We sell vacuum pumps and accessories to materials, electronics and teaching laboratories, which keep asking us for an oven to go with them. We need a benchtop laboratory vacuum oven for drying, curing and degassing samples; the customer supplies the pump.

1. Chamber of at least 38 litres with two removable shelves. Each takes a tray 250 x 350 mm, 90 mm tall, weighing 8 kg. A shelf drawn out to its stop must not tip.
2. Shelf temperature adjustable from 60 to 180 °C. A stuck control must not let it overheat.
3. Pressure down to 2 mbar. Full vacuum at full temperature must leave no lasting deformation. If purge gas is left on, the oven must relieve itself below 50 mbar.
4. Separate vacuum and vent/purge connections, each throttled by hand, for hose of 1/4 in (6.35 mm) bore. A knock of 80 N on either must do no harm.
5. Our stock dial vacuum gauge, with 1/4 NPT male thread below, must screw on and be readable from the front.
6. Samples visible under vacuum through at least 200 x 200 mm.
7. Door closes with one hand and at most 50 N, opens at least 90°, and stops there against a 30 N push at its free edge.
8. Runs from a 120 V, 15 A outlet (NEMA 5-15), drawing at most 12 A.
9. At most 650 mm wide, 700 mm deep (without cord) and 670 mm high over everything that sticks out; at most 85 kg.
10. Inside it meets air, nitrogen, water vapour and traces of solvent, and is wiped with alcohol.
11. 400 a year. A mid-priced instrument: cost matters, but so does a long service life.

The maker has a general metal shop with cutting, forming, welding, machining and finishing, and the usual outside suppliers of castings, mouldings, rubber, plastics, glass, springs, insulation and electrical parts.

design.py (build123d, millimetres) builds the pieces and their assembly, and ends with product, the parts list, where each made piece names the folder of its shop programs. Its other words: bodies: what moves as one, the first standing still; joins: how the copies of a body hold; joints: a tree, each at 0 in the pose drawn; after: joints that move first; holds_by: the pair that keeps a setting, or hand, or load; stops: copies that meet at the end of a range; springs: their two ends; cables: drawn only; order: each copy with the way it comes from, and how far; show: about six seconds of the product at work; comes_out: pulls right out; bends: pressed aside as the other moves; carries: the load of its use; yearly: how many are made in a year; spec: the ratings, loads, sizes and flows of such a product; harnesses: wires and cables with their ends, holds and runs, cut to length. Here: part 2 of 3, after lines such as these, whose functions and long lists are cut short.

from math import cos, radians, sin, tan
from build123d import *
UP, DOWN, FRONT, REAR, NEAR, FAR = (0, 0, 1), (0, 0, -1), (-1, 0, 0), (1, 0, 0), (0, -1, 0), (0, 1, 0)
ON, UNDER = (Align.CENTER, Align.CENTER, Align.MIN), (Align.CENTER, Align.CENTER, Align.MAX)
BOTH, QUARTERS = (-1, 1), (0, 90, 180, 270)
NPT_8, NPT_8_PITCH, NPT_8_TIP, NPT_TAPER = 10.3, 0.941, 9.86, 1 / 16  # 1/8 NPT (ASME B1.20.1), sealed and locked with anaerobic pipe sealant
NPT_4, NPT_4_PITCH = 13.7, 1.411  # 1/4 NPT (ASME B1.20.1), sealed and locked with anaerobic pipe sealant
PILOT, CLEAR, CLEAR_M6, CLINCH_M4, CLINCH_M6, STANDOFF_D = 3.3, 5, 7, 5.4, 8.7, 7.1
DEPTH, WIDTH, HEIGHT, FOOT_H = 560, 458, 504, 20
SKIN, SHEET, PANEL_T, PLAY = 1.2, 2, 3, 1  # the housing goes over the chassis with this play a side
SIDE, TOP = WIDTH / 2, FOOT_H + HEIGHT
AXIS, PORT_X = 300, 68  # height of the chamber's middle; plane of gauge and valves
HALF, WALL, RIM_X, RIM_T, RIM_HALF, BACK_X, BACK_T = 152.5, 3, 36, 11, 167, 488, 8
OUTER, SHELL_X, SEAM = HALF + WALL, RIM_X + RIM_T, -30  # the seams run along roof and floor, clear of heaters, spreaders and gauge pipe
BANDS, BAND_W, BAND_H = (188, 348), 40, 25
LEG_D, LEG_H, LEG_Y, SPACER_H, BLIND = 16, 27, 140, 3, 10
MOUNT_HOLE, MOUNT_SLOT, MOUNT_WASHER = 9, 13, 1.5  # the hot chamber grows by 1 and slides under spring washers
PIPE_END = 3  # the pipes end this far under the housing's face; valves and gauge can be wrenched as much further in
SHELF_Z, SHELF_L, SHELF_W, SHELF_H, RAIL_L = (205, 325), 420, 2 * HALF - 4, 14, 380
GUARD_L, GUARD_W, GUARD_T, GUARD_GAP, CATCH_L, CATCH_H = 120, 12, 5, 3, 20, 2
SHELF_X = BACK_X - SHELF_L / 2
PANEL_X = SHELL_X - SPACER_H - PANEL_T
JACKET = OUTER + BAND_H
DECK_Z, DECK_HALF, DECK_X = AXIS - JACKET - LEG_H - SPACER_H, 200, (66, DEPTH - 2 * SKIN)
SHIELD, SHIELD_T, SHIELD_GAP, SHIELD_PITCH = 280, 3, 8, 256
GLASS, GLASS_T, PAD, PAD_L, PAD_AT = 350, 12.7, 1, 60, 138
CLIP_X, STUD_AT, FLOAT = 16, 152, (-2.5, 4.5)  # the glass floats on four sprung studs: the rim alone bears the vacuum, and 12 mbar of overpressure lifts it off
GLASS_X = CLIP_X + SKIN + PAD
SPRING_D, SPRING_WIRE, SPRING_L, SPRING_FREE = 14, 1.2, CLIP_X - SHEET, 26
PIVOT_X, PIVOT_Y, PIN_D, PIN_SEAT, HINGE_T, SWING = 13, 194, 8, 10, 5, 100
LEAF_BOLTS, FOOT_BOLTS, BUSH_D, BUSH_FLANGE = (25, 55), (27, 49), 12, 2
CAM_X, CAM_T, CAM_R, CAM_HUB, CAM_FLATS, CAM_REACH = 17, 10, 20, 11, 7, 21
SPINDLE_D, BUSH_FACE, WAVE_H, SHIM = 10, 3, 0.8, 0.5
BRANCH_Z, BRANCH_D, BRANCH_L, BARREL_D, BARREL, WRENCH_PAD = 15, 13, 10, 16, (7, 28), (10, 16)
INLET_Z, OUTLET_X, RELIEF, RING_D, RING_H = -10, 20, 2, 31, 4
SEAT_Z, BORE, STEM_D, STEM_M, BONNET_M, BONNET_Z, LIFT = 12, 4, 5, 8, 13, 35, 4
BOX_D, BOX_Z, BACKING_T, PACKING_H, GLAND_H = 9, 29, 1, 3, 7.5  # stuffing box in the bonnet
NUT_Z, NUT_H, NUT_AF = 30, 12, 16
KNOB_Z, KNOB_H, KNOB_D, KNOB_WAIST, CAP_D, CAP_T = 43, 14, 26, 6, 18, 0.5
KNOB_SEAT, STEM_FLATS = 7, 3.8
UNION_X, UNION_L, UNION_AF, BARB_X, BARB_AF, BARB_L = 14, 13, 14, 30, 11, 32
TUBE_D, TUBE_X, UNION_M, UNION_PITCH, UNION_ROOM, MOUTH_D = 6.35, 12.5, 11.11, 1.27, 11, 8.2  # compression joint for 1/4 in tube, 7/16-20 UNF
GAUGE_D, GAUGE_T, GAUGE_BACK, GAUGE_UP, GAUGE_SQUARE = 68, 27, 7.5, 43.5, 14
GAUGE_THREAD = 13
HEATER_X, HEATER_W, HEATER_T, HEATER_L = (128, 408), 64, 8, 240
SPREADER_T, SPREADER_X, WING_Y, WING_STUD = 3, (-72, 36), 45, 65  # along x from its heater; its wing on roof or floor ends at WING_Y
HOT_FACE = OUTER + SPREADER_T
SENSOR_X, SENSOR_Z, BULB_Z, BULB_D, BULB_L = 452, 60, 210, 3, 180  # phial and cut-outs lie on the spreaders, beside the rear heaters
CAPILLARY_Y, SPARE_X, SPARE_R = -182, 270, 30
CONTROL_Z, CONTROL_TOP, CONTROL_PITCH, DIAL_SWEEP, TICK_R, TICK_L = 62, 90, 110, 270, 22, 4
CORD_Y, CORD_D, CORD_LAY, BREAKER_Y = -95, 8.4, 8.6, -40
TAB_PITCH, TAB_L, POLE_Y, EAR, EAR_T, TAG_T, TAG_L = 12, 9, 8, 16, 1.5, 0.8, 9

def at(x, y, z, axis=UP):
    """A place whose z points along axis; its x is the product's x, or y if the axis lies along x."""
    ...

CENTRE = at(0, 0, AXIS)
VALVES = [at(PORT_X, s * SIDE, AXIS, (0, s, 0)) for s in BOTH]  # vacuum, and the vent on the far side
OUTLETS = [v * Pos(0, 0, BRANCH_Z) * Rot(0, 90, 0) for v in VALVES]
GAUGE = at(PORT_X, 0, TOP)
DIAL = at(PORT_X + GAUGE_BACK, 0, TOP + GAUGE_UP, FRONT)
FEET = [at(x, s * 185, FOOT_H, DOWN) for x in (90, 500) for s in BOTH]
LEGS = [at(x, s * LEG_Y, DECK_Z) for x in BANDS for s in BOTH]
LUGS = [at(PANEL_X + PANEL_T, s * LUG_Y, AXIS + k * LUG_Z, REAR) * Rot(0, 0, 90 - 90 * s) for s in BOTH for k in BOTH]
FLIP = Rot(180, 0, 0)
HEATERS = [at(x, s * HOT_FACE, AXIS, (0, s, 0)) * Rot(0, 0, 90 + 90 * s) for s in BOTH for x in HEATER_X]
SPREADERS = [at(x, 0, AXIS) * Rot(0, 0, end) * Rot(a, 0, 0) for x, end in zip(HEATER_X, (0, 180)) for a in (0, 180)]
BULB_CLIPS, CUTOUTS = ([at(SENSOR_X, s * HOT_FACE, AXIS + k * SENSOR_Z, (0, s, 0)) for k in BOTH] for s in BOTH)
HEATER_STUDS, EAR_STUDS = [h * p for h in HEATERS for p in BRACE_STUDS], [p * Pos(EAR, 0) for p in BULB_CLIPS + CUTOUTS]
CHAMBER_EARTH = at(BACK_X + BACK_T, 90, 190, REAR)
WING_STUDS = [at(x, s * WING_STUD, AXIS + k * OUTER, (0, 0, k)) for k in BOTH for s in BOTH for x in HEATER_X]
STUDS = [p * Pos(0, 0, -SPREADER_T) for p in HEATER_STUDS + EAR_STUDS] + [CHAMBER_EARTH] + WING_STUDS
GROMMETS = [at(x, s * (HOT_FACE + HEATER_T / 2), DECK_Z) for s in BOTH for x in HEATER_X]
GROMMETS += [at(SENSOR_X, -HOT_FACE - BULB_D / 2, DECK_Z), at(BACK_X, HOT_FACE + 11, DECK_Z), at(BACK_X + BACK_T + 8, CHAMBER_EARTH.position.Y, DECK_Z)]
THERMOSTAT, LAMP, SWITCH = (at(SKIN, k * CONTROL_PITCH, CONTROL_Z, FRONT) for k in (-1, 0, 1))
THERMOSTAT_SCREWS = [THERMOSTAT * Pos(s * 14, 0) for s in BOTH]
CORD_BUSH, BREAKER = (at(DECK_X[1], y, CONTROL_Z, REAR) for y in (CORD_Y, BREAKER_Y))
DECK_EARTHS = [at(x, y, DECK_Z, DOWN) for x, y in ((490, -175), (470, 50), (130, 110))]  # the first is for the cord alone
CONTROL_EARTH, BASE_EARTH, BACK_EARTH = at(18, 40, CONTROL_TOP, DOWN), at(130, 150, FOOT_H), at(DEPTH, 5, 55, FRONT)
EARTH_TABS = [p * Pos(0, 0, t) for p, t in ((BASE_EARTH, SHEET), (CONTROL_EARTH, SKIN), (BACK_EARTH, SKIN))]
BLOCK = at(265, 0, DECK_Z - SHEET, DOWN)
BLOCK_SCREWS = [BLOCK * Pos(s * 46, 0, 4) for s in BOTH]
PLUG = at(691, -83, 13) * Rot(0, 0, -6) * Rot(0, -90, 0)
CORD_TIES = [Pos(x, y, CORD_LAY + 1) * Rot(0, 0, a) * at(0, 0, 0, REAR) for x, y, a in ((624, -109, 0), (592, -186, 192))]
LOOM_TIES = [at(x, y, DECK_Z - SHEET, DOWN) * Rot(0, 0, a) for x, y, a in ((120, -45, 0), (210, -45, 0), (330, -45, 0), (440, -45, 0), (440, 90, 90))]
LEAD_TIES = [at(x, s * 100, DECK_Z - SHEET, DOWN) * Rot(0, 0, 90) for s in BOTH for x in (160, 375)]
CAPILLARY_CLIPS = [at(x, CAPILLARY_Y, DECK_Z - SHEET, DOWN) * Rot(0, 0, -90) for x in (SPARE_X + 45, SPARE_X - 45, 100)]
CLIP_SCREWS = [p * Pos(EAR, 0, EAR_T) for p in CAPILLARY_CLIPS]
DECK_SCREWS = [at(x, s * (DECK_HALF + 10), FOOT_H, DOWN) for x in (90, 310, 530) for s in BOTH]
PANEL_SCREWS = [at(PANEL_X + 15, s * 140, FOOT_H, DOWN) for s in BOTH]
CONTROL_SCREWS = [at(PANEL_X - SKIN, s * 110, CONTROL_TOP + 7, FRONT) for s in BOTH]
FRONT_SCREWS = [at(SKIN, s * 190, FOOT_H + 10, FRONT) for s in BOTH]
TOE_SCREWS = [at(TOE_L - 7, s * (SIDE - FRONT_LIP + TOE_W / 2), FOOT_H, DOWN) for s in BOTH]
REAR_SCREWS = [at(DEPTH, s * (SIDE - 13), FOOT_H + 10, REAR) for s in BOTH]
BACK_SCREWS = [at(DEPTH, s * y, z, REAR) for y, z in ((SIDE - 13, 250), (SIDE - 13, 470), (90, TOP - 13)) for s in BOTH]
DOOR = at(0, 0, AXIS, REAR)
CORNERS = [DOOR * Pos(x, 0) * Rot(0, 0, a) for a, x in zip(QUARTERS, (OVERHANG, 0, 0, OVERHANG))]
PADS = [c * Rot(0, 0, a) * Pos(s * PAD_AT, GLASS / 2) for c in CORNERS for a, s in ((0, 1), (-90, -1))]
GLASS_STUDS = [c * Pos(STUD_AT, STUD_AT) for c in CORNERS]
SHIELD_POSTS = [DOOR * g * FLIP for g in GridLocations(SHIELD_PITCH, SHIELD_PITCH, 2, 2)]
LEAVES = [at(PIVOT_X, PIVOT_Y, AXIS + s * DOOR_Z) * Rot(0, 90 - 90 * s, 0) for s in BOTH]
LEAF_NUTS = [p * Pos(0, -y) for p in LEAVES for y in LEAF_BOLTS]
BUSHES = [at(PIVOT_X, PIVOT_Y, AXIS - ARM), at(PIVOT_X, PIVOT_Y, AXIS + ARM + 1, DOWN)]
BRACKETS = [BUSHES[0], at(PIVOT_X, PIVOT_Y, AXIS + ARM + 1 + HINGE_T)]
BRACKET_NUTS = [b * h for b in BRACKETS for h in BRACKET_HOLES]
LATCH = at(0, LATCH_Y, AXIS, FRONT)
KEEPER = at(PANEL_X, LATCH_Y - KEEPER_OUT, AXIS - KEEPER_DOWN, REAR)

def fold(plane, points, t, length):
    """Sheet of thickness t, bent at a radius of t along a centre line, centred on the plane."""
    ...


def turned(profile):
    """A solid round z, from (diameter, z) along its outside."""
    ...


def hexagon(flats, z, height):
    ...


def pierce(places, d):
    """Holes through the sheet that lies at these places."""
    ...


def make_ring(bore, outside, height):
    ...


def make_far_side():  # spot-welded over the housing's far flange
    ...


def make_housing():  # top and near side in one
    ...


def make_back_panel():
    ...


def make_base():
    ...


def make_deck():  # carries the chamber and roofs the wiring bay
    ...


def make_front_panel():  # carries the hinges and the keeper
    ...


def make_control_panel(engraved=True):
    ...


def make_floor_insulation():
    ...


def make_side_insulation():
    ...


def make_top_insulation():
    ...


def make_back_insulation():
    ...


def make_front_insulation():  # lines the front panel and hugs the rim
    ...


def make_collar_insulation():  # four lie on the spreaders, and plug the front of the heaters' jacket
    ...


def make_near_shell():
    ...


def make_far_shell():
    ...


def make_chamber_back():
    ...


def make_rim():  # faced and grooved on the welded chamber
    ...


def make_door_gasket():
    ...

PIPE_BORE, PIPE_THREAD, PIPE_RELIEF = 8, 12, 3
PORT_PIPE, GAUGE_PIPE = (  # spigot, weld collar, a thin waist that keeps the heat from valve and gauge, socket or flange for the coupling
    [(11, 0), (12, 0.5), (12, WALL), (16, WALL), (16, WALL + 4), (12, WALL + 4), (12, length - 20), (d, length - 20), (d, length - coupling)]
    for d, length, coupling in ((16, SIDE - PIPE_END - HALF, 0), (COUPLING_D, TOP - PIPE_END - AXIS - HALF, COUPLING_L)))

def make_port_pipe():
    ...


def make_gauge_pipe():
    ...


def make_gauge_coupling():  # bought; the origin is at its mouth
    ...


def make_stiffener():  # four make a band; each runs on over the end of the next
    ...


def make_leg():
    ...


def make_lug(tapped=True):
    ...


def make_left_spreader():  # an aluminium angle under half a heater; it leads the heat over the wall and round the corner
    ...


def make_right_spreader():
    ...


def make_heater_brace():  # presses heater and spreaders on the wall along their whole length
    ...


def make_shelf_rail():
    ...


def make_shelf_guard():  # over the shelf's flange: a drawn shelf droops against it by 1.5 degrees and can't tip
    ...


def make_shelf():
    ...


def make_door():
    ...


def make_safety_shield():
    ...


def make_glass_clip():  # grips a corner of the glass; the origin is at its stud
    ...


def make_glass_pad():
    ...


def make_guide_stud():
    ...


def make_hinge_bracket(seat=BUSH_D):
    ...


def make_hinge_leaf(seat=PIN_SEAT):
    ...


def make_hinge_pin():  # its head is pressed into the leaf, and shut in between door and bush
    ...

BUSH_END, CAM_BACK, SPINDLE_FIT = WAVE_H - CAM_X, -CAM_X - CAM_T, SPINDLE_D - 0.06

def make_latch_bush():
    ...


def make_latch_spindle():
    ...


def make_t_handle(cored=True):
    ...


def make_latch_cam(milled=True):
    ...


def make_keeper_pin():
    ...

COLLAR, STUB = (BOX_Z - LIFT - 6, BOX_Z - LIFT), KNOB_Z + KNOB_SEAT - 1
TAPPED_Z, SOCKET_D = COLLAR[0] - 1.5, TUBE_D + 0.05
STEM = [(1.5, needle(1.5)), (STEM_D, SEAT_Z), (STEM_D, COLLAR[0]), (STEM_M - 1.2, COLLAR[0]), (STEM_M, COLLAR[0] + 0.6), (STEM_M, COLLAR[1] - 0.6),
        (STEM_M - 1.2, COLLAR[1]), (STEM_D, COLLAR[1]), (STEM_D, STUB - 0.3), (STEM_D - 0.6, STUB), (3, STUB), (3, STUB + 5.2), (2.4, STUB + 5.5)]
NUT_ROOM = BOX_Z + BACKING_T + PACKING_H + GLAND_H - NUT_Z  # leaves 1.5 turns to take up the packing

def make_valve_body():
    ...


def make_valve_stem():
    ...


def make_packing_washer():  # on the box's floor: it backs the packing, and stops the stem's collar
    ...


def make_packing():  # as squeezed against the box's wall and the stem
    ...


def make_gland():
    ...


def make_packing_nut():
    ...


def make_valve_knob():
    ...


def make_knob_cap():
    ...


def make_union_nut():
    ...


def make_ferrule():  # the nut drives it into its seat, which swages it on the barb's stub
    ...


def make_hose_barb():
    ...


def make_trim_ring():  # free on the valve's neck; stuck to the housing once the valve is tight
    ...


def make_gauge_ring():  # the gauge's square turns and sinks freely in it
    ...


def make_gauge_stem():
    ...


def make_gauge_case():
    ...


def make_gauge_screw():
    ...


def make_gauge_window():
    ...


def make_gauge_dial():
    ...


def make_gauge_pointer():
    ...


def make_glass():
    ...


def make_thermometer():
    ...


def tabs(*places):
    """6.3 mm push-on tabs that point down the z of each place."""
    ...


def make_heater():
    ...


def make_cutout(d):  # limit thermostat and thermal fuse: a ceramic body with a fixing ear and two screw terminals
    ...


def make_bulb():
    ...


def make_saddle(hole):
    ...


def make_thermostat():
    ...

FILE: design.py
def make_thermostat_spindle():
    with BuildPart() as spindle:
        add(turned([(6, -4), (6, 23)]))
        with Locations((0, 4.6, 11)):
            Box(6, 6, 12, align=ON, mode=Mode.SUBTRACT)
    return spindle.part


def make_thermostat_knob():
    with BuildPart() as knob:
        add(turned([(38, 6), (38, 7.5), (28, 9), (28, 25), (26.4, 26)]))
        with Locations((0, 0, 9)), PolarLocations(14.5, 18):
            Cylinder(1.5, 17, align=ON, mode=Mode.SUBTRACT)
        with Locations((0, 8, 26)):
            Box(1.2, 8, 0.8, mode=Mode.SUBTRACT)
        add(make_thermostat_spindle(), mode=Mode.SUBTRACT)
    return knob.part


def make_switch():
    with BuildPart() as switch:
        Box(32, 25, 2.2, align=ON)
        Box(29.9, 21.9, 17, align=UNDER)
        with BuildSketch(Plane.XZ):
            Polygon((-15.1, -SKIN), (-15.7, -3), (-14.9, -11), (14.9, -11), (15.7, -3), (15.1, -SKIN), align=None)  # snap wedges
        extrude(amount=5, both=True)
        Box(27.9, 20.5, 11.4, mode=Mode.SUBTRACT)
        tabs(*[(x, y, -17) for x in (-6, 6) for y in (-5.5, 5.5)])
    return switch.part


def make_rocker():
    with BuildPart() as rocker:
        with BuildSketch(Plane.XZ):
            Circle(13.8)
            Polygon((0, 1.4), (-14, 3.4), (-14, -2), (14, -2), (14, 3.4), align=None, mode=Mode.INTERSECT)
        extrude(amount=10.2, both=True)
    return rocker.part


def make_lamp():
    with BuildPart() as lamp:
        add(turned([(22, -33), (22, 0), (29, 0), (29, 3), (27, 3), (27, 12)]))
        fillet(lamp.edges().group_by(Axis.Z)[-1], 3.5)
        tabs((-6, 0, -33), (6, 0, -33))
    return lamp.part


def make_breaker():
    with BuildPart() as breaker:
        Box(30, 24, 32, align=UNDER)
        add(turned([(10, 0), (10, 10), (6, 10), (6, 15)]))
        tabs(*[(x, y, -32) for x in (-8, 8) for y in (-5.5, 5.5)])
    return breaker.part


def make_terminal_block():
    with BuildPart() as block:
        Box(104, 30, 4, align=ON)
        Box(78, 30, 11, align=ON)
        pierce([BLOCK.inverse() * p for p in BLOCK_SCREWS], 4.5)
        tabs(*[g * Pos(0, 0, 11 + TAB_L) for g in GridLocations(TAB_PITCH, 2 * POLE_Y, 6, 2)])
    return block.part


def make_earth_tab():
    with BuildPart() as tab:
        add(fold(Plane.XZ, [(0, TAG_T / 2), (TAG_L, TAG_T / 2), (TAG_L, TAB_L)], TAG_T, 6.3))
        Cylinder(4.5, TAG_T, align=ON)
        Hole(2.15)
    return tab.part


def make_grommet():
    with BuildPart() as grommet:
        add(turned([(11.4, -7), (12.8, -SHEET), (11.9, -SHEET), (11.9, 0), (15, 0), (15, 1), (13.5, 1.8)]))
        Hole(4.75)
    return grommet.part


def make_cord_bush():
    with BuildPart() as bush:
        add(turned([(12.2, -10.8), (15, -SHEET), (13.8, -SHEET), (13.8, 0)]))
        Box(20, 12.4, 30, mode=Mode.INTERSECT)
        Cylinder(8.5, 7.2, align=ON)
        Hole(CORD_D / 2)
    return bush.part


def make_plug():
    with BuildPart() as plug:
        for z, w, h in ((0, 26, 27), (14, 26, 27), (34, 19, 20)):
            with BuildSketch(Plane.XY.offset(z)):
                RectangleRounded(w, h, 7)
        loft(ruled=True)
        add(turned([(16, 34), (14, 44), (21, 46), (21, 49), (12, 50)]))  # finger flange
    return plug.part


def make_plug_contacts():  # NEMA 5-15P
    with BuildPart() as contacts:
        with Locations((-6.35, 5.2), (6.35, 5.2)):
            Box(1.52, 6.35, 17.5, align=UNDER)
            pierce([at(0, 0, -11.7, REAR)], 3.2)
        with Locations((0, -6.7)):
            add(turned([(2.5, -20.6), (4.75, -19), (4.75, 0)]))
    return contacts.part


def make_cord_tie():  # round four turns of the cord
    with BuildPart() as tie:
        with BuildSketch():
            RectangleRounded(2 * CORD_LAY + 2, 2 * CORD_LAY + 2, CORD_LAY / 2 + 1)
            RectangleRounded(2 * CORD_LAY, 2 * CORD_LAY, CORD_LAY / 2, mode=Mode.SUBTRACT)
        extrude(amount=1.8, both=True)
        with Locations((CORD_LAY + 2.5, 0)):
            Box(5, 6, 6)
    return tie.part


# Bought: standard parts

def make_screw(d, length, head, height, key=0, crown=0.5):
    """A screw with a hexagon socket of that key, or a cross recess."""
    with BuildPart() as screw:
        add(turned([(0.8 * d, -length), (d, 0.1 * d - length), (d, 0), (head, 0), (head, height)]))
        fillet(screw.edges().group_by(Axis.Z)[-1], crown)
        if key:
            add(hexagon(key, height / 2, height), mode=Mode.SUBTRACT)
        else:
            with Locations((0, 0, height)), PolarLocations(0, 2, 0, 180):
                Box(d, d / 4, height, mode=Mode.SUBTRACT)
    return screw.part


def make_bolt(d, length, flats, height):
    with BuildPart() as bolt:
        add(turned([(0.8 * d, -length), (d, 0.1 * d - length), (d, 0)]))
        add(hexagon(flats, 0, height))
    return bolt.part


def make_nut(d, flats, height, flange=0):
    with BuildPart() as nut:
        add(hexagon(flats, 0, height))
        if flange:
            Cylinder(flange / 2, 1, align=ON)
        Hole(d / 2)
    return nut.part


def make_flanged(bore, barrel, length, flange, height):
    """A bush or clinch nut: the flange stands on z = 0, the barrel points down."""
    with BuildPart() as bush:
        add(turned([(barrel, -length), (barrel, 0), (flange, 0), (flange, height)]))
        Hole(bore / 2)
    return bush.part


def make_wave_washer():
    t = 0.2
    wave = lambda r: [(r * cos(a), r * sin(a), (WAVE_H - t) * (1 + cos(3 * a)) / 2) for a in map(radians, range(0, 360, 10))]
    with BuildPart() as washer:
        extrude(Face.make_surface_from_curves(*[Edge.make_spline(wave(r), periodic=True) for r in (5.1, 8)]), amount=t, dir=UP)
    return washer.part


def make_weld_stud():
    return turned([(7.5, 0), (7.5, 0.8), (6, 1), (6, 19.5), (5, 20)])


def make_foot():
    with BuildPart() as foot:
        Cone(19, 16, FOOT_H, align=ON)
        fillet(foot.edges().group_by(Axis.Z)[-1], 2)
        with Locations((0, 0, FOOT_H)):
            CounterBoreHole(3.2, 6.5, FOOT_H - 5.6)
    return foot.part


def lay(piece, places, z=0, flip=False):
    """Copies of a piece, each z along the axis of its place, turned over if flip."""
    return [p * Pos(0, 0, z) * Rot(180 * flip, 0, 0) * piece for p in places]


if __name__ == "__main__":
    tapping, pan_m4, button_m6 = make_screw(4.2, 9.5, 8, 3.4, crown=1.5), make_screw(4, 8, 8, 3.1, crown=1.5), make_screw(6, 14, 10.5, 3.3, 4, 2.7)
    clinch, flange_nut, earth_nut = make_flanged(6, CLINCH_M6, 0.9, 11, 4), make_nut(6, 10, 6, 14.2), make_nut(4, 7, 4.6, 10)
    panel_nut, zero = make_flanged(4, CLINCH_M4, 0.9, 7.9, 2), THERMOSTAT * Rot(0, 0, DIAL_SWEEP / 2)
    spring_washer = make_ring(6.4, 14, MOUNT_WASHER)
    assembly = Compound(children=[
        Location() * make_housing(),  # Housing-1
        Location() * make_far_side(),  # Far side-1
        Location() * make_back_panel(),  # Back panel-1
        Location() * make_base(),  # Base-1
        Location() * make_deck(),  # Deck-1
        Location() * make_front_panel(),  # Front panel-1
        Location() * make_control_panel(),  # Control panel-1
        *lay(tapping, BLOCK_SCREWS + DECK_SCREWS + FRONT_SCREWS + REAR_SCREWS + BACK_SCREWS + TOE_SCREWS + CLIP_SCREWS),  # Sheet screw
        *lay(make_foot(), FEET),  # Foot
        *lay(clinch, FEET + LEAF_NUTS, -SHEET, True),  # Clinch nut
        *lay(clinch, BRACKET_NUTS + [KEEPER], PANEL_T),  # Clinch nut
        *lay(panel_nut, CONTROL_SCREWS, -SKIN - PANEL_T, True),  # Panel nut
        *lay(panel_nut, PANEL_SCREWS, -SHEET - PANEL_T, True),  # Panel nut
        *lay(spring_washer, LEGS, -SHEET, True),  # Mount washer
        *lay(spring_washer, LUGS, -PANEL_T, True),  # Mount washer
        *lay(button_m6, LEGS, -SHEET - MOUNT_WASHER, True),  # Button screw
        *lay(button_m6, LUGS, -PANEL_T - MOUNT_WASHER, True),  # Button screw
        *lay(button_m6, FEET, 5.6),  # Button screw
        CENTRE * make_near_shell(),  # Near shell-1
        CENTRE * make_far_shell(),  # Far shell-1
        at(BACK_X, 0, AXIS, REAR) * make_chamber_back(),  # Chamber back-1
        at(RIM_X, 0, AXIS, FRONT) * make_rim(),  # Rim-1
        at(RIM_X, 0, AXIS, FRONT) * make_door_gasket(),  # Door gasket-1
        *lay(make_port_pipe(), VALVES, HALF - SIDE),  # Port pipe
        at(PORT_X, 0, AXIS + HALF) * make_gauge_pipe(),  # Gauge pipe-1
        GAUGE * Pos(0, 0, -PIPE_END) * make_gauge_coupling(),  # Gauge coupling-1
        *lay(make_stiffener(), [CENTRE * Rot(a, 0, 0) * Pos(x, BAND_H / 2) for a in QUARTERS for x in BANDS], JACKET),  # Stiffener
        *lay(make_leg(), LEGS, SPACER_H, True),  # Leg
        *lay(make_lug(), LUGS, SPACER_H),  # Lug
        *lay(make_ring(6.4, 16, SPACER_H), LEGS + LUGS),  # Ceramic spacer
        *lay(make_shelf_rail(), [at(SHELF_X, s * HALF, z) * Rot(0, 0, 90 + 90 * s) for z in SHELF_Z for s in BOTH]),  # Shelf rail
        *lay(make_shelf_guard(), [at(SHELF_X - (RAIL_L - GUARD_L) / 2, s * (HALF - GUARD_W / 2), z) for z in SHELF_Z for s in BOTH], SHELF_H + GUARD_GAP),  # Shelf guard
        *lay(make_shelf(), [at(SHELF_X, 0, z) for z in SHELF_Z]),  # Shelf
        at(110, 0, SHELF_Z[0] + SHEET) * make_thermometer(),  # Thermometer-1
        at(0, 0, DECK_Z) * make_floor_insulation(),  # Floor insulation-1
        *lay(make_side_insulation(), [at(0, s * JACKET, AXIS, (0, s, 0)) for s in BOTH]),  # Side insulation
        at(0, 0, AXIS + JACKET) * make_top_insulation(),  # Top insulation-1
        at(DEPTH - SKIN, 0, AXIS, FRONT) * make_back_insulation(),  # Back insulation-1
        at(PANEL_X + PANEL_T, 0, 0, REAR) * make_front_insulation(),  # Front insulation-1
        *lay(make_collar_insulation(), [CENTRE * Rot(a, 0, 0) for a in QUARTERS], HOT_FACE),  # Collar insulation
        *lay(make_weld_stud(), STUDS),  # Weld stud
        *lay(flange_nut, HEATER_STUDS, HEATER_T + SKIN),  # Flange nut
        *lay(flange_nut, EAR_STUDS, EAR_T),  # Flange nut
        *lay(flange_nut, [CHAMBER_EARTH], 1 + TAG_T),  # Flange nut
        *lay(flange_nut, WING_STUDS, SPREADER_T),  # Flange nut
        *lay(make_left_spreader(), SPREADERS),  # Left spreader
        *lay(make_right_spreader(), SPREADERS),  # Right spreader
        *lay(make_heater(), HEATERS),  # Heater
        *lay(make_heater_brace(), HEATERS, HEATER_T),  # Heater brace
        at(SENSOR_X, -HOT_FACE - BULB_D / 2, BULB_Z) * make_bulb(),  # Thermostat phial-1
        *lay(make_saddle(CLEAR_M6 + 1), BULB_CLIPS),  # Phial clip
        *lay(make_saddle(CLEAR), CAPILLARY_CLIPS),  # Capillary clip
        CUTOUTS[0] * make_cutout(14),  # Thermal fuse-1
        CUTOUTS[1] * make_cutout(16),  # Limit thermostat-1
        *lay(make_thermostat(), [THERMOSTAT], -SKIN),  # Thermostat
        *lay(make_thermostat_spindle(), [zero], -SKIN),  # Thermostat spindle
        *lay(make_thermostat_knob(), [zero], -SKIN),  # Thermostat knob
        *lay(pan_m4, THERMOSTAT_SCREWS),  # Pan screw
        SWITCH * make_switch(),  # Power switch-1
        SWITCH * Pos(0, 0, 1.1) * Rot(0, -8, 0) * make_rocker(),  # Rocker-1
        LAMP * make_lamp(),  # Pilot lamp-1
        *lay(make_ring(22, 29, 5), [LAMP], -SKIN, True),  # Lamp nut
        *lay(make_breaker(), [BREAKER], -SHEET),  # Breaker
        BREAKER * make_nut(10, 16, 5),  # Breaker nut-1
        BLOCK * make_terminal_block(),  # Terminal block-1
        *lay(make_grommet(), GROMMETS),  # Grommet
        *lay(turned([(4, 0), (4, 11.5), (3, 12)]), DECK_EARTHS + [BASE_EARTH, CONTROL_EARTH, BACK_EARTH]),  # Earth stud
        *lay(make_earth_tab(), EARTH_TABS),  # Earth tab
        *lay(earth_nut, DECK_EARTHS, SHEET + TAG_T),  # Earth nut
        *lay(earth_nut, EARTH_TABS, TAG_T),  # Earth nut
        CORD_BUSH * make_cord_bush(),  # Cord bush-1
        PLUG * make_plug(),  # Plug-1
        PLUG * make_plug_contacts(),  # Plug contacts-1
        *lay(make_cord_tie(), CORD_TIES),  # Cord tie
        DOOR * make_door(),  # Door-1
        *lay(make_ring(4, STANDOFF_D, SHIELD_GAP + SHEET), SHIELD_POSTS, -SHEET),  # Shield post
        *lay(make_safety_shield(), [DOOR], -SHIELD_GAP, True),  # Safety shield
        *lay(make_ring(4.3, 9, 0.8), SHIELD_POSTS, SHIELD_GAP + SHIELD_T),  # Washer
        *lay(pan_m4, SHIELD_POSTS, SHIELD_GAP + SHIELD_T + 0.8),  # Pan screw
        *lay(make_glass(), [DOOR], GLASS_X),  # Window glass
        *lay(make_glass_pad(), PADS, GLASS_X + GLASS_T / 2),  # Glass pad
        *lay(make_glass_clip(), GLASS_STUDS, CLIP_X),  # Glass clip
        *lay(make_guide_stud(), GLASS_STUDS, CLIP_X, True),  # Guide stud
        *lay(make_ring(SPRING_D - 2 * SPRING_WIRE, SPRING_D, SPRING_L), GLASS_STUDS, SHEET),  # Glass spring
        *lay(make_ring(4.3, 12, 1), GLASS_STUDS, -FLOAT[1], True),  # Stud washer
        *lay(pan_m4, GLASS_STUDS, -FLOAT[1] - 1, True),  # Pan screw
        *lay(pan_m4, CONTROL_SCREWS + PANEL_SCREWS),  # Pan screw
        *lay(make_hinge_bracket(), BRACKETS),  # Hinge bracket
        *lay(make_bolt(6, 16, 10, 4), BRACKET_NUTS, -HINGE_T, True),  # Bracket bolt
        *lay(make_flanged(PIN_D, BUSH_D, 6, 16, BUSH_FLANGE), BUSHES),  # Hinge bush
        *lay(make_hinge_leaf(), LEAVES),  # Hinge leaf
        *lay(make_hinge_pin(), LEAVES),  # Hinge pin
        *lay(make_screw(6, 12, 10, 6, 5), LEAF_NUTS, HINGE_T),  # Leaf bolt
        LATCH * make_latch_bush(),  # Latch bush-1
        *lay(make_nut(14, 21, 7), [LATCH], -SHEET, True),  # Bush nut
        *lay(make_wave_washer(), [LATCH], -CAM_X),  # Wave washer
        *lay(make_ring(10.1, 16, SHIM), [LATCH], BUSH_FACE),  # Shim
        LATCH * make_latch_spindle(),  # Latch spindle-1
        LATCH * make_t_handle(),  # T handle-1
        *lay(make_latch_cam(), [LATCH], -CAM_X),  # Latch cam
        *lay(make_ring(6.4, 12, 1.6), [LATCH], CAM_BACK, True),  # Cam washer
        *lay(make_nut(6, 10, 5.2), [LATCH], CAM_BACK - 1.6, True),  # Cam nut, thread lock
        KEEPER * FLIP * make_keeper_pin(),  # Keeper pin-1
        KEEPER * FLIP * make_nut(6, 10, 3),  # Keeper nut-1
        *lay(make_trim_ring(), VALVES),  # Trim ring
        *lay(make_valve_body(), VALVES),  # Valve body
        *lay(make_valve_stem(), VALVES),  # Valve stem
        *lay(make_packing_washer(), VALVES, BOX_Z),  # Packing washer
        *lay(make_packing(), VALVES, BOX_Z + BACKING_T),  # Packing
        *lay(make_gland(), VALVES, BOX_Z + BACKING_T + PACKING_H),  # Gland
        *lay(make_packing_nut(), VALVES, NUT_Z),  # Packing nut
        *lay(make_valve_knob(), VALVES, KNOB_Z),  # Valve knob
        *lay(make_ring(3.2, 7, 0.5), VALVES, KNOB_Z + KNOB_SEAT),  # Knob washer
        *lay(make_nut(3, 5.5, 2.4), VALVES, KNOB_Z + KNOB_SEAT + 0.5),  # Knob nut, thread lock
        *lay(make_knob_cap(), VALVES, KNOB_Z + KNOB_H - CAP_T),  # Knob cap
        *lay(make_union_nut(), OUTLETS, UNION_X),  # Union nut
        *lay(make_ferrule(), OUTLETS),  # Ferrule
        *lay(make_hose_barb(), OUTLETS, BARB_X),  # Hose barb
        GAUGE * make_gauge_ring(),  # Gauge ring-1
        GAUGE * make_gauge_stem(),  # Gauge stem-1
        DIAL * make_gauge_case(),  # Gauge case-1
        *lay(make_gauge_screw(), [DIAL * Pos(s * 4, -15) for s in BOTH], flip=True),  # Gauge screw
        *lay(make_gauge_dial(), [DIAL], GAUGE_T - 5),  # Gauge dial
        *lay(make_gauge_pointer(), [DIAL * Rot(0, 0, -45)], GAUGE_T - 4.4),  # Gauge pointer
        *lay(make_gauge_window(), [DIAL], GAUGE_T),  # Gauge window
    ])


def n(name, first, last=None):
    """Copy names: 1 to first, or first to last."""
    return [f"{name}-{k}" for k in (range(first, last + 1) if last else range(1, first + 1))]


def put(copies, way=None, travel=30, **more):
    step = {"put": [copies] if isinstance(copies, str) else copies, **more}
    return {**step, "from": way, "travel": travel} if way else step


def group(name, *steps):
    return {"group": name, "steps": list(steps)}


def point(place, x=0, y=0, z=0):
    return [round(v, 2) for v in (place * Pos(x, y, z)).position]


def way(place, x, y, z):
    return point(Location((0, 0, 0), place.orientation), x, y, z)


def thread(male, d, pitch, z0, z1, place=Pos()):
    return {"male": male, "d": d, "pitch": pitch, "from": point(place, z=z0), "to": point(place, z=z1)}


def unit(name, material, finish, grams, *threads):
    return {"bought": name, "material": material, "finish": finish, "grams": grams, **({"threads": list(threads)} if threads else {})}


GREY, STEEL, STAINLESS, BRASS = "#b9bcbe paint", "steel DC01", "stainless steel 304", "brass C360"
FIBRE = "ceramic fibre board"
MADE = [
    (STEEL, GREY, ["Housing", "Far side", "Back panel", "Base", "Front panel", "Door"]),
    ("galvanised steel DX51D", "zinc steel", ["Deck"]),
    (STAINLESS, "stainless steel", ["Control panel", "Near shell", "Far shell", "Chamber back", "Rim", "Port pipe", "Gauge pipe", "Stiffener", "Leg",
                                    "Lug", "Shelf rail", "Shelf guard", "Heater brace", "Glass clip", "Guide stud", "Glass spring", "Gauge ring"]),
    ("stainless steel 303", "stainless steel", ["Valve stem", "Packing washer", "Latch spindle", "Keeper pin", "Hinge pin"]),
    ("mild steel S235", "zinc steel", ["Hinge bracket", "Hinge leaf", "Latch cam"]),
    (BRASS, "nickel", ["Packing nut", "Union nut", "Hose barb", "Trim ring", "Latch bush"]),
    (BRASS, "brass", ["Gland", "Ferrule"]),
    ("bronze CuAl10", "nickel", ["Valve body"]),  # its 1/8 NPT neck bears a knock on the knob
    ("aluminium 5052-H32", "aluminium", ["Shelf", "Knob cap"]),
    ("aluminium 1050-H14", "aluminium", ["Left spreader", "Right spreader"]),
    (FIBRE, "#e4dcae felt", ["Floor insulation", "Side insulation", "Top insulation", "Back insulation", "Front insulation", "Collar insulation"]),
    ("silicone", "#b5452c rubber", ["Door gasket", "Glass pad"]),
    ("bakelite", "black plastic", ["T handle", "Valve knob"]),
    ("PTFE", "white plastic", ["Packing"]),
    ("PC", "clear", ["Safety shield"]),
]
THREADS = {
    "Port pipe": [thread(False, NPT_8, NPT_8_PITCH, PORT_PIPE[-1][1], PORT_PIPE[-1][1] - PIPE_THREAD)],
    "Valve body": [thread(True, NPT_8, NPT_8_PITCH, INLET_Z, 1), thread(True, BONNET_M, 1, BONNET_Z, BARREL[1] + RELIEF), thread(False, STEM_M, 1, BOX_Z, TAPPED_Z),
                   thread(True, UNION_M, UNION_PITCH, OUTLET_X, BRANCH_L + RELIEF, at(0, 0, BRANCH_Z, REAR))],
    "Valve stem": [thread(True, STEM_M, 1, *COLLAR), thread(True, 3, 0.5, STUB + 0.8, STEM[-1][1])],
    "Packing nut": [thread(False, BONNET_M, 1, 0, NUT_ROOM - 2)],
    "Union nut": [thread(False, UNION_M, UNION_PITCH, 0, UNION_ROOM - 2)],
}
STANDARD = {
    "Sheet screw": "TAPPING 4.2x9.5", "Clinch nut": "CLINCH M6", "Panel nut": "CLINCH M4", "Button screw": "ISO7380 M6x14", "Pan screw": "ISO7045 M4x8", "Washer": "ISO7089 M4",
    "Breaker nut": "ISO4035 M10x1", "Earth stud": "STUD M4x12", "Bracket bolt": "ISO4017 M6x16", "Shield post": "STANDOFF M4x10", "Leaf bolt": "ISO4762 M6x12",
    "Bush nut": "ISO4035 M14x1", "Cam washer": "ISO7089 M6", "Cam nut, thread lock": "ISO4032 M6",
    "Keeper nut": "ISO4035 M6", "Knob washer": "ISO7089 M3", "Knob nut, thread lock": "ISO4032 M3",
}
VACUUM_GAUGE = "vacuum gauge 68, 0 to 30 inHg, 1/4 NPT below"
CONTROL = "capillary thermostat 50-250 C, 16 A, rear tabs, bulb 3 x 180, tube 1000"  # 230 C on the spreader is about 200 C on the shelves
ROCKER = "lit rocker switch 32 x 25, cut-out 30.2 x 22.2, 2-pole, 16 A, 125 V"
PILOT_LAMP = "signal lamp 22 mm, LED, 120 V AC 0.5 W, amber, 6.3 mm tabs"
MAINS_PLUG = "NEMA 5-15P plug moulded on cord SJT 16/3, 105 C, 125 V 13 A"
UNITS = {
    "Foot": unit("recessed rubber bumper 38 x 20 with moulded-in washer, M6, 36 kg", "rubber", "black rubber", 23),
    "Ceramic spacer": unit("steatite spacer 6.4 x 16 x 3", "ceramic steatite", "white ceramic", 1.4),
    "Mount washer": unit("conical spring washer DIN 6796 for M6, 6.4 x 14 x 1.5", "spring steel", "blackened steel", 1.4),
    "Thermometer": unit("standing bimetal dial thermometer 50, 0 to 250 C", STAINLESS, "stainless steel", 70),
    "Weld stud": unit("weld stud M6 x 20, ISO 13918 PT, stainless A2", STAINLESS, "stainless steel", 4.3, thread(True, 6, 1, 1, 20)),
    "Flange nut": unit("serrated flange nut M6, stainless A2, DIN 6923", STAINLESS, "stainless steel", 3.4, thread(False, 6, 1, 0, 6)),  # on anti-seize
    "Earth nut": unit("serrated flange nut M4, class 8, zinc plated", "zinc steel", "zinc steel", 1.5, thread(False, 4, 0.7, 0, 4.6)),
    "Stud washer": unit("large washer ISO7093 M4, 12 x 1, zinc steel", "zinc steel", "zinc steel", 0.8),
    "Heater": unit("sheathed strip heater 240 x 64 x 8, 120 V 275 W, with glass-braided leads", STAINLESS, "stainless steel", 550),
    "Thermostat": unit(CONTROL, "zinc steel", "zinc steel", 65, *[thread(False, 4, 0.7, 0, -9, Pos(s * 14, 0)) for s in BOTH]),
    "Thermostat spindle": unit(CONTROL, "zinc steel", "zinc steel", 6),
    "Thermostat phial": unit("sensing phial 3 x 180, supplied on its capillary", "copper", "copper", 11),  # one sealed unit with the thermostat, listed apart
    "Phial clip": unit("half saddle clip 3 mm, stainless, M6", STAINLESS, "stainless steel", 4),
    "Capillary clip": unit("half saddle clip 3 mm, stainless, M4", STAINLESS, "stainless steel", 4),
    "Thermostat knob": unit("skirted push-on pointer knob 38 for a 6 mm D shaft", "abs", "black plastic", 6.4),
    "Thermal fuse": unit("thermal fuse 300 C 15 A in ceramic holder with fixing ear and nickel screw terminals", "ceramic steatite", "white ceramic", 7),
    "Limit thermostat": unit("ceramic bimetal limit thermostat with fixing ear and nickel screw terminals, 275 C, opens when hot, 15 A", "ceramic steatite", "white ceramic", 8),  # its seat reaches 255 C at full dial
    "Power switch": unit(ROCKER, "pa66", "black plastic", 12),
    "Rocker": unit(ROCKER, "pc", "red plastic", 4),
    "Pilot lamp": unit(PILOT_LAMP, "pc", "#f0a020 plastic", 17, thread(True, 22, 1.5, 0, -27)),
    "Lamp nut": unit(PILOT_LAMP, "pa6", "black plastic", 2, thread(False, 22, 1.5, 0, 5)),
    "Breaker": unit("thermal circuit breaker (resettable fuse), 2-pole, 12 A 250 V, M10 neck", "pa66", "black plastic", 35, thread(True, 10, 1, 0, 10)),
    "Terminal block": unit("steatite terminal block, 2 poles of six 6.3 mm tabs, 300 V 20 A", "ceramic steatite", "white ceramic", 70),
    "Earth tab": unit("angled 6.3 mm push-on tab for an M4 stud, tinned brass", "brass", "nickel", 0.8),
    "Grommet": unit("nylon snap-in grommet for a 12 mm hole, bore 9.5, 2 mm panel, 125 C", "pa66", "black plastic", 0.6),
    "Cord bush": unit("strain relief bushing, hole 14 x 12.6, round cord 8.4", "pa6", "black plastic", 2),
    "Plug": unit(MAINS_PLUG, "pvc", "black plastic", 25),
    "Plug contacts": unit(MAINS_PLUG, "brass", "brass", 5.5),
    "Cord tie": unit("cable tie 3.6 x 100, black", "pa66", "black plastic", 0.5),
    "Window glass": unit("toughened glass 357 x 350 x 12.7, edges ground", "glass", "clear", 3970),
    "Hinge bush": unit("flanged sintered bush 8 x 12 x 8, flange 16 x 2", "sintered bronze", "bronze", 4.5),
    "Wave washer": {**unit("wave spring washer 10 x 16 x 0.2, for 10 mm shaft, 30 N", "spring steel", "bright steel", 0.19), "flexible": True},  # 1.23 high when free
    "Shim": unit("shim ring DIN 988 10 x 16 x 0.5", "spring steel", "bright steel", 0.5),
    "Gauge coupling": unit("weld-on half coupling 1/4 NPT, ASME B16.11 class 3000, 19 x 17.5, stainless 304", STAINLESS, "stainless steel", 22, thread(False, NPT_4, NPT_4_PITCH, 0, -GAUGE_THREAD)),
    "Gauge stem": unit(VACUUM_GAUGE, "brass", "brass", 40, thread(True, NPT_4, NPT_4_PITCH, 0, -13)),
    "Gauge case": unit(VACUUM_GAUGE, "mild steel S235", "black paint", 85),
    "Gauge screw": unit(VACUUM_GAUGE, "brass", "brass", 0.5),
    "Gauge dial": unit(VACUUM_GAUGE, "aluminium", "white paint", 4),
    "Gauge pointer": unit(VACUUM_GAUGE, "aluminium", "black paint", 0.4),
    "Gauge window": unit(VACUUM_GAUGE, "pc", "clear", 12),
}

# Wiring: breaker, switch, thermostat, thermal fuse, limit, four heaters and the lamp in parallel, and back through switch and breaker
AMPS, HOT_WIRE = 9.2, "glass braid"  # nickel wire for 450 C, wherever it enters the jacket


def spade(copy, place, spot, out=DOWN, row=REAR, pitch=TAB_PITCH, by="spade 6.3"):
    """A wire end; spot, out and row are in the unit's own coordinates."""
    return {"on": copy, "by": by, "at": point(place, *spot), "out": way(place, *out), "row": way(place, *row), "pitch": pitch}


def block_tabs(k):
    return spade("Terminal block-1", BLOCK, ((k - 2.5) * TAB_PITCH, 0, 11 + TAB_L), UP, FAR, 2 * POLE_Y)


def ring_tag(copy, place, z, out, size=4):
    """A ring terminal that lies z up its stud."""
    return {"on": copy, "by": f"ring M{size}", "at": point(place, z=z), "out": out, "row": way(place, *UP)}


def earth_tab(k):
    return spade(f"Earth tab-{k}", EARTH_TABS[k - 1], (TAG_L, 0, TAB_L), UP, FAR)


def cutout_screw(k, s):
    """The lower (1) or upper (-1) terminal of the thermal fuse (0) or the limit (1)."""
    return spade(("Thermal fuse-1", "Limit thermostat-1")[k], CUTOUTS[k], (0, s * EAR, 8), (0, s, 0), by="screw")


def deck_tie(place):
    """A heat-resistant tie through the deck's slots."""
    return {"tie": "Deck-1", "at": point(place, z=4.5), "along": way(place, *REAR)}


def wire(net, start, end, colour, amps=AMPS, cover="PTFE"):
    return [net, start, end, f"AWG{16 if amps == AMPS else 18} {cover} 600 V {colour}", amps]


STRANDS = [(u * CORD_LAY / 2, v * CORD_LAY / 2) for v in (1, -1) for u in BOTH]
LOOPS = [(120, [646, -148, 14], 135, [570, -140, 14]), (140, [657, -143, 14], 165, [559, -138, 14]),
         (152, [663, -138, 5], 165, [561, -140, 5]), (172, [674, -131, 5], 200, [556, -132, 5])]  # length and farthest point of each half turn
COIL = [stop for k, loop in enumerate(LOOPS) for stop in (f"a{k}", *loop[:2], f"b{k}", *loop[2:])]
HARNESSES = [
    {"name": "Mains cord", "after": "Thermostat knob-1",
     "ends": {"plug": {"on": "Plug-1", "by": "mould", "at": point(PLUG, z=50), "out": way(PLUG, *UP)},
              "jacket": {"by": "strip", "at": point(CORD_BUSH, z=-30), "along": FRONT},
              "breaker": spade("Breaker-1", BREAKER, (-8, 0, -34 - TAB_L), row=FAR, pitch=11),
              "earth": ring_tag("Earth stud-1", DECK_EARTHS[0], SHEET, FAR)},
     "holds": {"bush": {"by": "Cord bush-1", "at": point(CORD_BUSH), "along": REAR},
               **{f"{name}{k}": {"by": copy, "at": point(tie, *strand), "along": way(tie, *UP)}
                  for name, copy, tie in zip("ab", n("Cord tie", 2), CORD_TIES) for k, strand in enumerate(STRANDS)}},
     "runs": [["jacket", 30, "bush", 95, *COIL, "plug"], {"via": ["jacket", 75, "breaker"], "cover": "sleeve"}, ["jacket", 105, "earth"]],
     "cables": [{"kind": "3x1.3 mains cord SJT 16/3, 105 C", "d": CORD_D, "from": "plug", "to": "jacket",
                 "cores": [["L", "L", "1", "black", AMPS], ["N", "N", "2", "white", AMPS], ["PE", "PE", "3", "green"]]}],
     "wires": [["L", "jacket.1", "breaker.1", "AWG16 black", AMPS], ["N", "jacket.2", "breaker.2", "AWG16 white", AMPS], ["PE", "jacket.3", "earth.1", "AWG16 green"]]},
    {"name": "Controls", "after": "Thermostat knob-1",
     "ends": {"breaker": spade("Breaker-1", BREAKER, (8, 0, -34 - TAB_L), row=FAR, pitch=11),
              "line": spade("Power switch-1", SWITCH, (-6, 0, -17 - TAB_L), row=FAR, pitch=11),
              "load": spade("Power switch-1", SWITCH, (6, 0, -17 - TAB_L), row=FAR, pitch=11),
              "control": spade("Thermostat-1", THERMOSTAT, (-8, 0, -SKIN - 30 - TAB_L)),
              "lamp": spade("Pilot lamp-1", LAMP, (0, 0, -33 - TAB_L)),
              "fuse": cutout_screw(0, 1), "limit": cutout_screw(1, -1),
              "tap": block_tabs(0), "feed": block_tabs(5)},
     "holds": {**{f"t{k}": deck_tie(p) for k, p in enumerate(LOOM_TIES, 1)},
               "fork": {"at": point(GROMMETS[5], z=45), "along": UP}, "branch": {"at": [90, 60, CONTROL_Z], "along": FAR}},
     "runs": [["breaker", 70, "t4", 115, "t3", 125, "t2", 95, "t1", 100, "control"], ["t1", 90, "lamp"], ["t1", 130, "branch", 85, "line"], ["branch", 75, "load"],
              ["t2", 70, "tap"], ["t3", 80, "feed"], ["t4", 160, "t5", 170, point(GROMMETS[5], z=-20), point(GROMMETS[5]), "fork", 100, "fuse"],
              ["fork", 320, point(GROMMETS[5], z=290), point(CUTOUTS[1], EAR, -40, 10), "limit"]],
     "wires": [wire("L1", "breaker.1", "line.1", "black"), wire("N1", "breaker.2", "line.2", "white"), wire("L2", "load.1", "control.1", "black"),
               wire("L3", "control.2", "fuse.1", "brown", cover=HOT_WIRE), wire("HEAT", "limit.1", "feed.1", "red", cover=HOT_WIRE), wire("N2", "load.2", "feed.2", "white"),
               wire("HEAT", "tap.1", "lamp.1", "red", 0.02), wire("N2", "tap.2", "lamp.2", "white", 0.02)]},

    {"name": "Rear earth bonds", "after": "Thermostat knob-1",  # housing and front panel take their earth through their screws, on bare seats
     "ends": {"deck": ring_tag("Earth stud-2", DECK_EARTHS[1], SHEET, REAR), "chamber": ring_tag("Weld stud-13", CHAMBER_EARTH, 1, DOWN, 6),
              "back": earth_tab(3)},
     "runs": [["deck", 165, point(GROMMETS[6], z=-15), point(GROMMETS[6]), "chamber"], ["deck", 140, "back"]],
     "wires": [["PE", "deck.1", f"{end}.1", "AWG16 PTFE 600 V green"] for end in ("chamber", "back")]},
    {"name": "Front earth bonds", "after": "Thermostat knob-1",
     "ends": {"deck": ring_tag("Earth stud-3", DECK_EARTHS[2], SHEET, FRONT), "base": earth_tab(1), "panel": earth_tab(2)},
     "runs": [["deck", 150, "base"], ["deck", 150, [PANEL_X, 50, 55], "panel"]],
     "wires": [["PE", "deck.1", f"{end}.1", "AWG16 PTFE 600 V green"] for end in ("base", "panel")]},
    {"name": "Limit link", "after": "Flange nut-12",
     "ends": {"fuse": cutout_screw(0, -1), "limit": cutout_screw(1, 1)},
     "runs": [["fuse", 90, "limit"]], "wires": [wire("L4", "fuse.1", "limit.1", "brown", cover=HOT_WIRE)]},
    *[{"name": f"Heater leads {k + 1}", "after": "Thermostat knob-1",
       "ends": {"heater": spade(f"Heater-{k + 1}", HEATERS[k], (0, -HEATER_L / 2, HEATER_T / 2), NEAR, pitch=6, by="lead"), "block": block_tabs(tab)},
       "holds": {"tie": deck_tie(LEAD_TIES[k])}, "runs": [["heater", 195, point(GROMMETS[k]), point(GROMMETS[k], z=-20), "tie", 175, "block"]],
       "wires": [wire("HEAT", "block.1", "heater.1", "red", AMPS / 4, HOT_WIRE), wire("N2", "block.2", "heater.2", "white", AMPS / 4, HOT_WIRE)]} for k, tab in enumerate((2, 3, 1, 4))],
]

# The thermostat's capillary, in a glass-fibre sleeve: clipped under the deck's edge, far from the terminals, with its spare length in two turns
SPARE_TURNS = [at(SPARE_X, CAPILLARY_Y + SPARE_R, DECK_Z - SHEET - BULB_D - k) * Rot(0, 0, -90 * k) for k in range(1, 8)]
CLIPPED = [(point(p, z=BULB_D / 2), FRONT) for p in CAPILLARY_CLIPS]
CAPILLARY = [(point(GROMMETS[4], z=BULB_Z - DECK_Z), DOWN), (point(GROMMETS[4], z=-6), DOWN), ([HEATER_X[1], CAPILLARY_Y, DECK_Z - 25], FRONT), CLIPPED[0],
             *[(point(p, y=-SPARE_R), way(p, *FRONT)) for p in SPARE_TURNS], *CLIPPED[1:], (point(THERMOSTAT, 14, 0, -SKIN - 30), FRONT)]

# Order of assembly
WALLS = (UP, NEAR, DOWN, FAR)


def fit_out(shell, k, inward, outward):
    """A shell takes its rails, guards and port pipe."""
    return [put(shell), *[put([f"{piece}-{k}", f"{piece}-{k + 2}"], inward, 200) for piece in ("Shelf rail", "Shelf guard")], put(f"Port pipe-{k}", outward)]


WELDMENT = [
    *fit_out("Near shell-1", 1, FAR, NEAR), group("far half", *fit_out("Far shell-1", 2, NEAR, FAR), put("Gauge pipe-1", UP), put("Gauge coupling-1", UP)),
    put("@far half", FAR), put("Chamber back-1", REAR), group("rim", put("Rim-1"), put(n("Lug", 4), REAR)), put("@rim", FRONT),
    put(n("Weld stud", 4) + n("Weld stud", 9, 10), NEAR), put(n("Weld stud", 5, 8) + n("Weld stud", 11, 12), FAR), put("Weld stud-13", REAR),
    put(n("Weld stud", 14, 17), DOWN), put(n("Weld stud", 18, 21), UP),
    *[put(n("Stiffener", 2 * k + 1, 2 * k + 2), side) for k, side in enumerate(WALLS)], put(n("Leg", 4), DOWN),
]
HEATING = [
    put(["Left spreader-1", "Left spreader-4"] + n("Right spreader", 2, 3), NEAR, 130), put(["Right spreader-1", "Right spreader-4"] + n("Left spreader", 2, 3), FAR, 130),
    put(n("Heater", 2), NEAR), put(n("Heater brace", 2), NEAR), put(n("Flange nut", 4), NEAR),
    put(n("Heater", 3, 4), FAR), put(n("Heater brace", 3, 4), FAR), put(n("Flange nut", 5, 8), FAR),
    put(n("Flange nut", 14, 17), DOWN), put(n("Flange nut", 18, 21), UP),
    put(["Thermal fuse-1", "Limit thermostat-1"], FAR), put(n("Flange nut", 11, 12), FAR),
]
CHASSIS = [
    *[put(f"Collar insulation-{k}", side, 80) for k, side in enumerate(WALLS, 1)], put("Front insulation-1", FRONT),
    put("Floor insulation-1", DOWN, 50), put(n("Ceramic spacer", 4), DOWN),
    group("deck", put("Deck-1"), put(n("Earth stud", 3), UP), put(n("Grommet", 7), UP), put("Terminal block-1", DOWN), put(n("Sheet screw", 2), DOWN),
          put("Breaker-1", FRONT), put("Breaker nut-1", REAR)),
    put("@deck", DOWN), put(n("Mount washer", 4), DOWN), put(n("Button screw", 4), DOWN), put(n("Ceramic spacer", 5, 8), FRONT),
    group("front", put("Front panel-1"), put(n("Clinch nut", 9, 13) + n("Panel nut", 2), REAR), put(n("Panel nut", 3, 4), UP)),
    put("@front", FRONT, 50), put(n("Mount washer", 5, 8), FRONT), put(n("Button screw", 5, 8), FRONT),
    group("keeper", put("Keeper pin-1"), put("Keeper nut-1", REAR)), put("@keeper", FRONT),
    *[step for k, side in ((1, UP), (2, DOWN)) for step in (group(f"hinge {k}", put(f"Hinge bracket-{k}"), put(f"Hinge bush-{k}", side)), put(f"@hinge {k}", FRONT))],
    put(n("Bracket bolt", 4), FRONT), put("Door gasket-1", FRONT),
]
GLAZING = [put("Window glass-1"), *[put(f"Glass pad-{k}", way(p, *FAR)) for k, p in enumerate(PADS, 1)]]
for k, corner in enumerate(CORNERS, 1):
    GLAZING += [group(f"clip {k}", put(f"Glass clip-{k}"), put(f"Guide stud-{k}", FRONT)), put(f"@clip {k}", way(corner, 1, 1, 0))]
HANGING = [
    group("door", put("Door-1"), put(n("Clinch nut", 5, 6), UP), put(n("Clinch nut", 7, 8), DOWN), put(n("Shield post", 4), REAR),
          put("Latch bush-1", FRONT, 40), put("Bush nut-1", REAR),
          group("glass", *GLAZING, put(n("Glass spring", 4), FRONT)), put("@glass", REAR, 40), put(n("Stud washer", 4), FRONT), put(n("Pan screw", 7, 10), FRONT),
          put("Safety shield-1", FRONT), put(n("Washer", 4), FRONT), put(n("Pan screw", 3, 6), FRONT)),
    *[step for k, side in ((1, UP), (2, DOWN)) for step in (group(f"leaf {k}", put(f"Hinge pin-{k}"), put(f"Hinge leaf-{k}", side)), put(f"@leaf {k}", side))],
    put("@door", FRONT, 70), put(n("Leaf bolt", 2), DOWN), put(n("Leaf bolt", 3, 4), UP),
    put("Wave washer-1", NEAR, 60), put("Latch cam-1", NEAR, 60),
    group("handle", put("Latch spindle-1"), put("T handle-1", FRONT, 50), put("Shim-1", REAR, 50)), put("@handle", FRONT, 50),
    put("Cam washer-1", path=[[9, 0, 0], [0, -60, 0]]), put("Cam nut, thread lock-1", path=[[7, 0, 0], [0, -60, 0]]),
]
CLOSING = [
    group("controls", put("Control panel-1"), put("Earth stud-5", UP), put("Earth tab-2", DOWN, 80), put("Earth nut-5", DOWN, 80),
          put(["Thermostat-1", "Thermostat spindle-1"], REAR, 70), put(n("Pan screw", 2), FRONT),
          put(["Power switch-1", "Rocker-1"], FRONT, 40), put("Pilot lamp-1", FRONT, 50), put("Lamp nut-1", REAR, 50)),
    put("@controls", FRONT, 70), put(n("Pan screw", 11, 12), FRONT, 60),
    put("Thermostat phial-1", DOWN, 380), put(n("Phial clip", 2), NEAR), put(n("Flange nut", 9, 10), NEAR),
    put(n("Capillary clip", 3), DOWN, 80), put(n("Sheet screw", 21, 23), DOWN, 80),
    put("Cord bush-1", REAR), put(["Plug-1", "Plug contacts-1"], UP), put("Thermostat knob-1", FRONT),
    put(n("Earth nut", 3), DOWN, 80), put("Flange nut-13", REAR),
    group("base", put("Base-1"), put("Earth stud-4", DOWN), put("Earth tab-1", UP), put(n("Clinch nut", 4) + ["Earth nut-4"], UP), put(n("Foot", 4), DOWN), put(n("Button screw", 9, 12), DOWN)),
    put("@base", DOWN), put(n("Sheet screw", 3, 8) + n("Pan screw", 13, 14), DOWN), put(n("Sheet screw", 9, 10), FRONT),
    put("Side insulation-1", NEAR, 60), put("Side insulation-2", FAR, 60), put("Top insulation-1", UP, 60),
    group("housing", put("Housing-1"), put("Far side-1", FAR)), put("@housing", UP, HEIGHT + 10),
    group("back", put("Back panel-1"), put("Earth stud-6", REAR), put("Earth tab-3", FRONT), put(["Earth nut-6", "Back insulation-1"], FRONT)),
    put("@back", REAR, 50), put(n("Sheet screw", 11, 18), REAR), put(n("Sheet screw", 19, 20), DOWN),
    put("Gauge ring-1", UP), put(["Gauge stem-1", "Gauge case-1", "Gauge dial-1", "Gauge pointer-1", "Gauge window-1"] + n("Gauge screw", 2), UP),
]
SIDES = [(1, "vacuum", NEAR), (2, "vent", FAR)]
for k, name, side in SIDES:
    stack = ["Valve stem", "Packing washer", "Packing", "Gland", "Packing nut", "Valve knob", "Knob washer", "Knob nut, thread lock", "Knob cap"]
    CLOSING += [group(name, put(f"Valve body-{k}"), *[put(f"{piece}-{k}", side) for piece in stack], *[put(f"{piece}-{k}", REAR) for piece in ("Ferrule", "Union nut", "Hose barb")]),
                put(f"Trim ring-{k}", side), put(f"@{name}", side)]
SHELVING = [group("lower shelf", put("Shelf-1"), put("Thermometer-1", UP)), put("@lower shelf", FRONT, 500), put("Shelf-2", FRONT, 500)]


def wall(place):
    """The piece of the chamber that a stud is welded to."""
    x, y, _ = place.position
    return "Chamber back-1" if x > BACK_X else SHELLS[y > SEAM]


SHELLS = ["Near shell-1", "Far shell-1"]
WELDS = [  # TIG: the chamber's seams run unbroken inside; bands, rails, guards and lugs are stitched
    SHELLS, *[(shell, end) for shell in SHELLS for end in ("Rim-1", "Chamber back-1")],
    *zip(n("Port pipe", 2) + n("Shelf rail", 4) + n("Shelf guard", 4), 5 * SHELLS),
    *[(c, "Near shell-1") for c in n("Stiffener", 6)], *[(c, "Far shell-1") for c in ["Gauge pipe-1"] + n("Stiffener", 2) + n("Stiffener", 5, 8)],
    *zip(n("Stiffener", 8), n("Stiffener", 3, 8) + n("Stiffener", 2)), *[(f"Leg-{k + 1}", f"Stiffener-{5 + k // 2}") for k in range(4)],
    *[(c, "Rim-1") for c in n("Lug", 4)], *zip(n("Guide stud", 4), n("Glass clip", 4)),
    *zip(n("Weld stud", len(STUDS)), map(wall, STUDS)),  # stud welds, which don't pierce the wall
    ("Gauge coupling-1", "Gauge pipe-1"),  # fused all round from outside, flush
    ("Far side-1", "Housing-1"),  # spot welds
]
PRESSED = [  # nuts, posts and earth studs are self-clinching: the sheet flows into their knurls
    *[(c, "Base-1") for c in n("Clinch nut", 4)], *[(c, "Door-1") for c in n("Clinch nut", 5, 8) + n("Shield post", 4)],
    *[(c, "Front panel-1") for c in n("Clinch nut", 9, 13) + n("Panel nut", 4)], *zip(n("Hinge bush", 2), n("Hinge bracket", 2)), *zip(n("Hinge pin", 2), n("Hinge leaf", 2)),
    *zip(n("Earth stud", 6), 3 * ["Deck-1"] + ["Base-1", "Control panel-1", "Back panel-1"]), ("Door gasket-1", "Rim-1"), ("Thermostat knob-1", "Thermostat spindle-1"),
]
OPEN, TURNS = {"latch": 90, "door": SWING}, 360 * LIFT

product = {
    "name": "Benchtop laboratory vacuum oven",
    "yearly": 400,
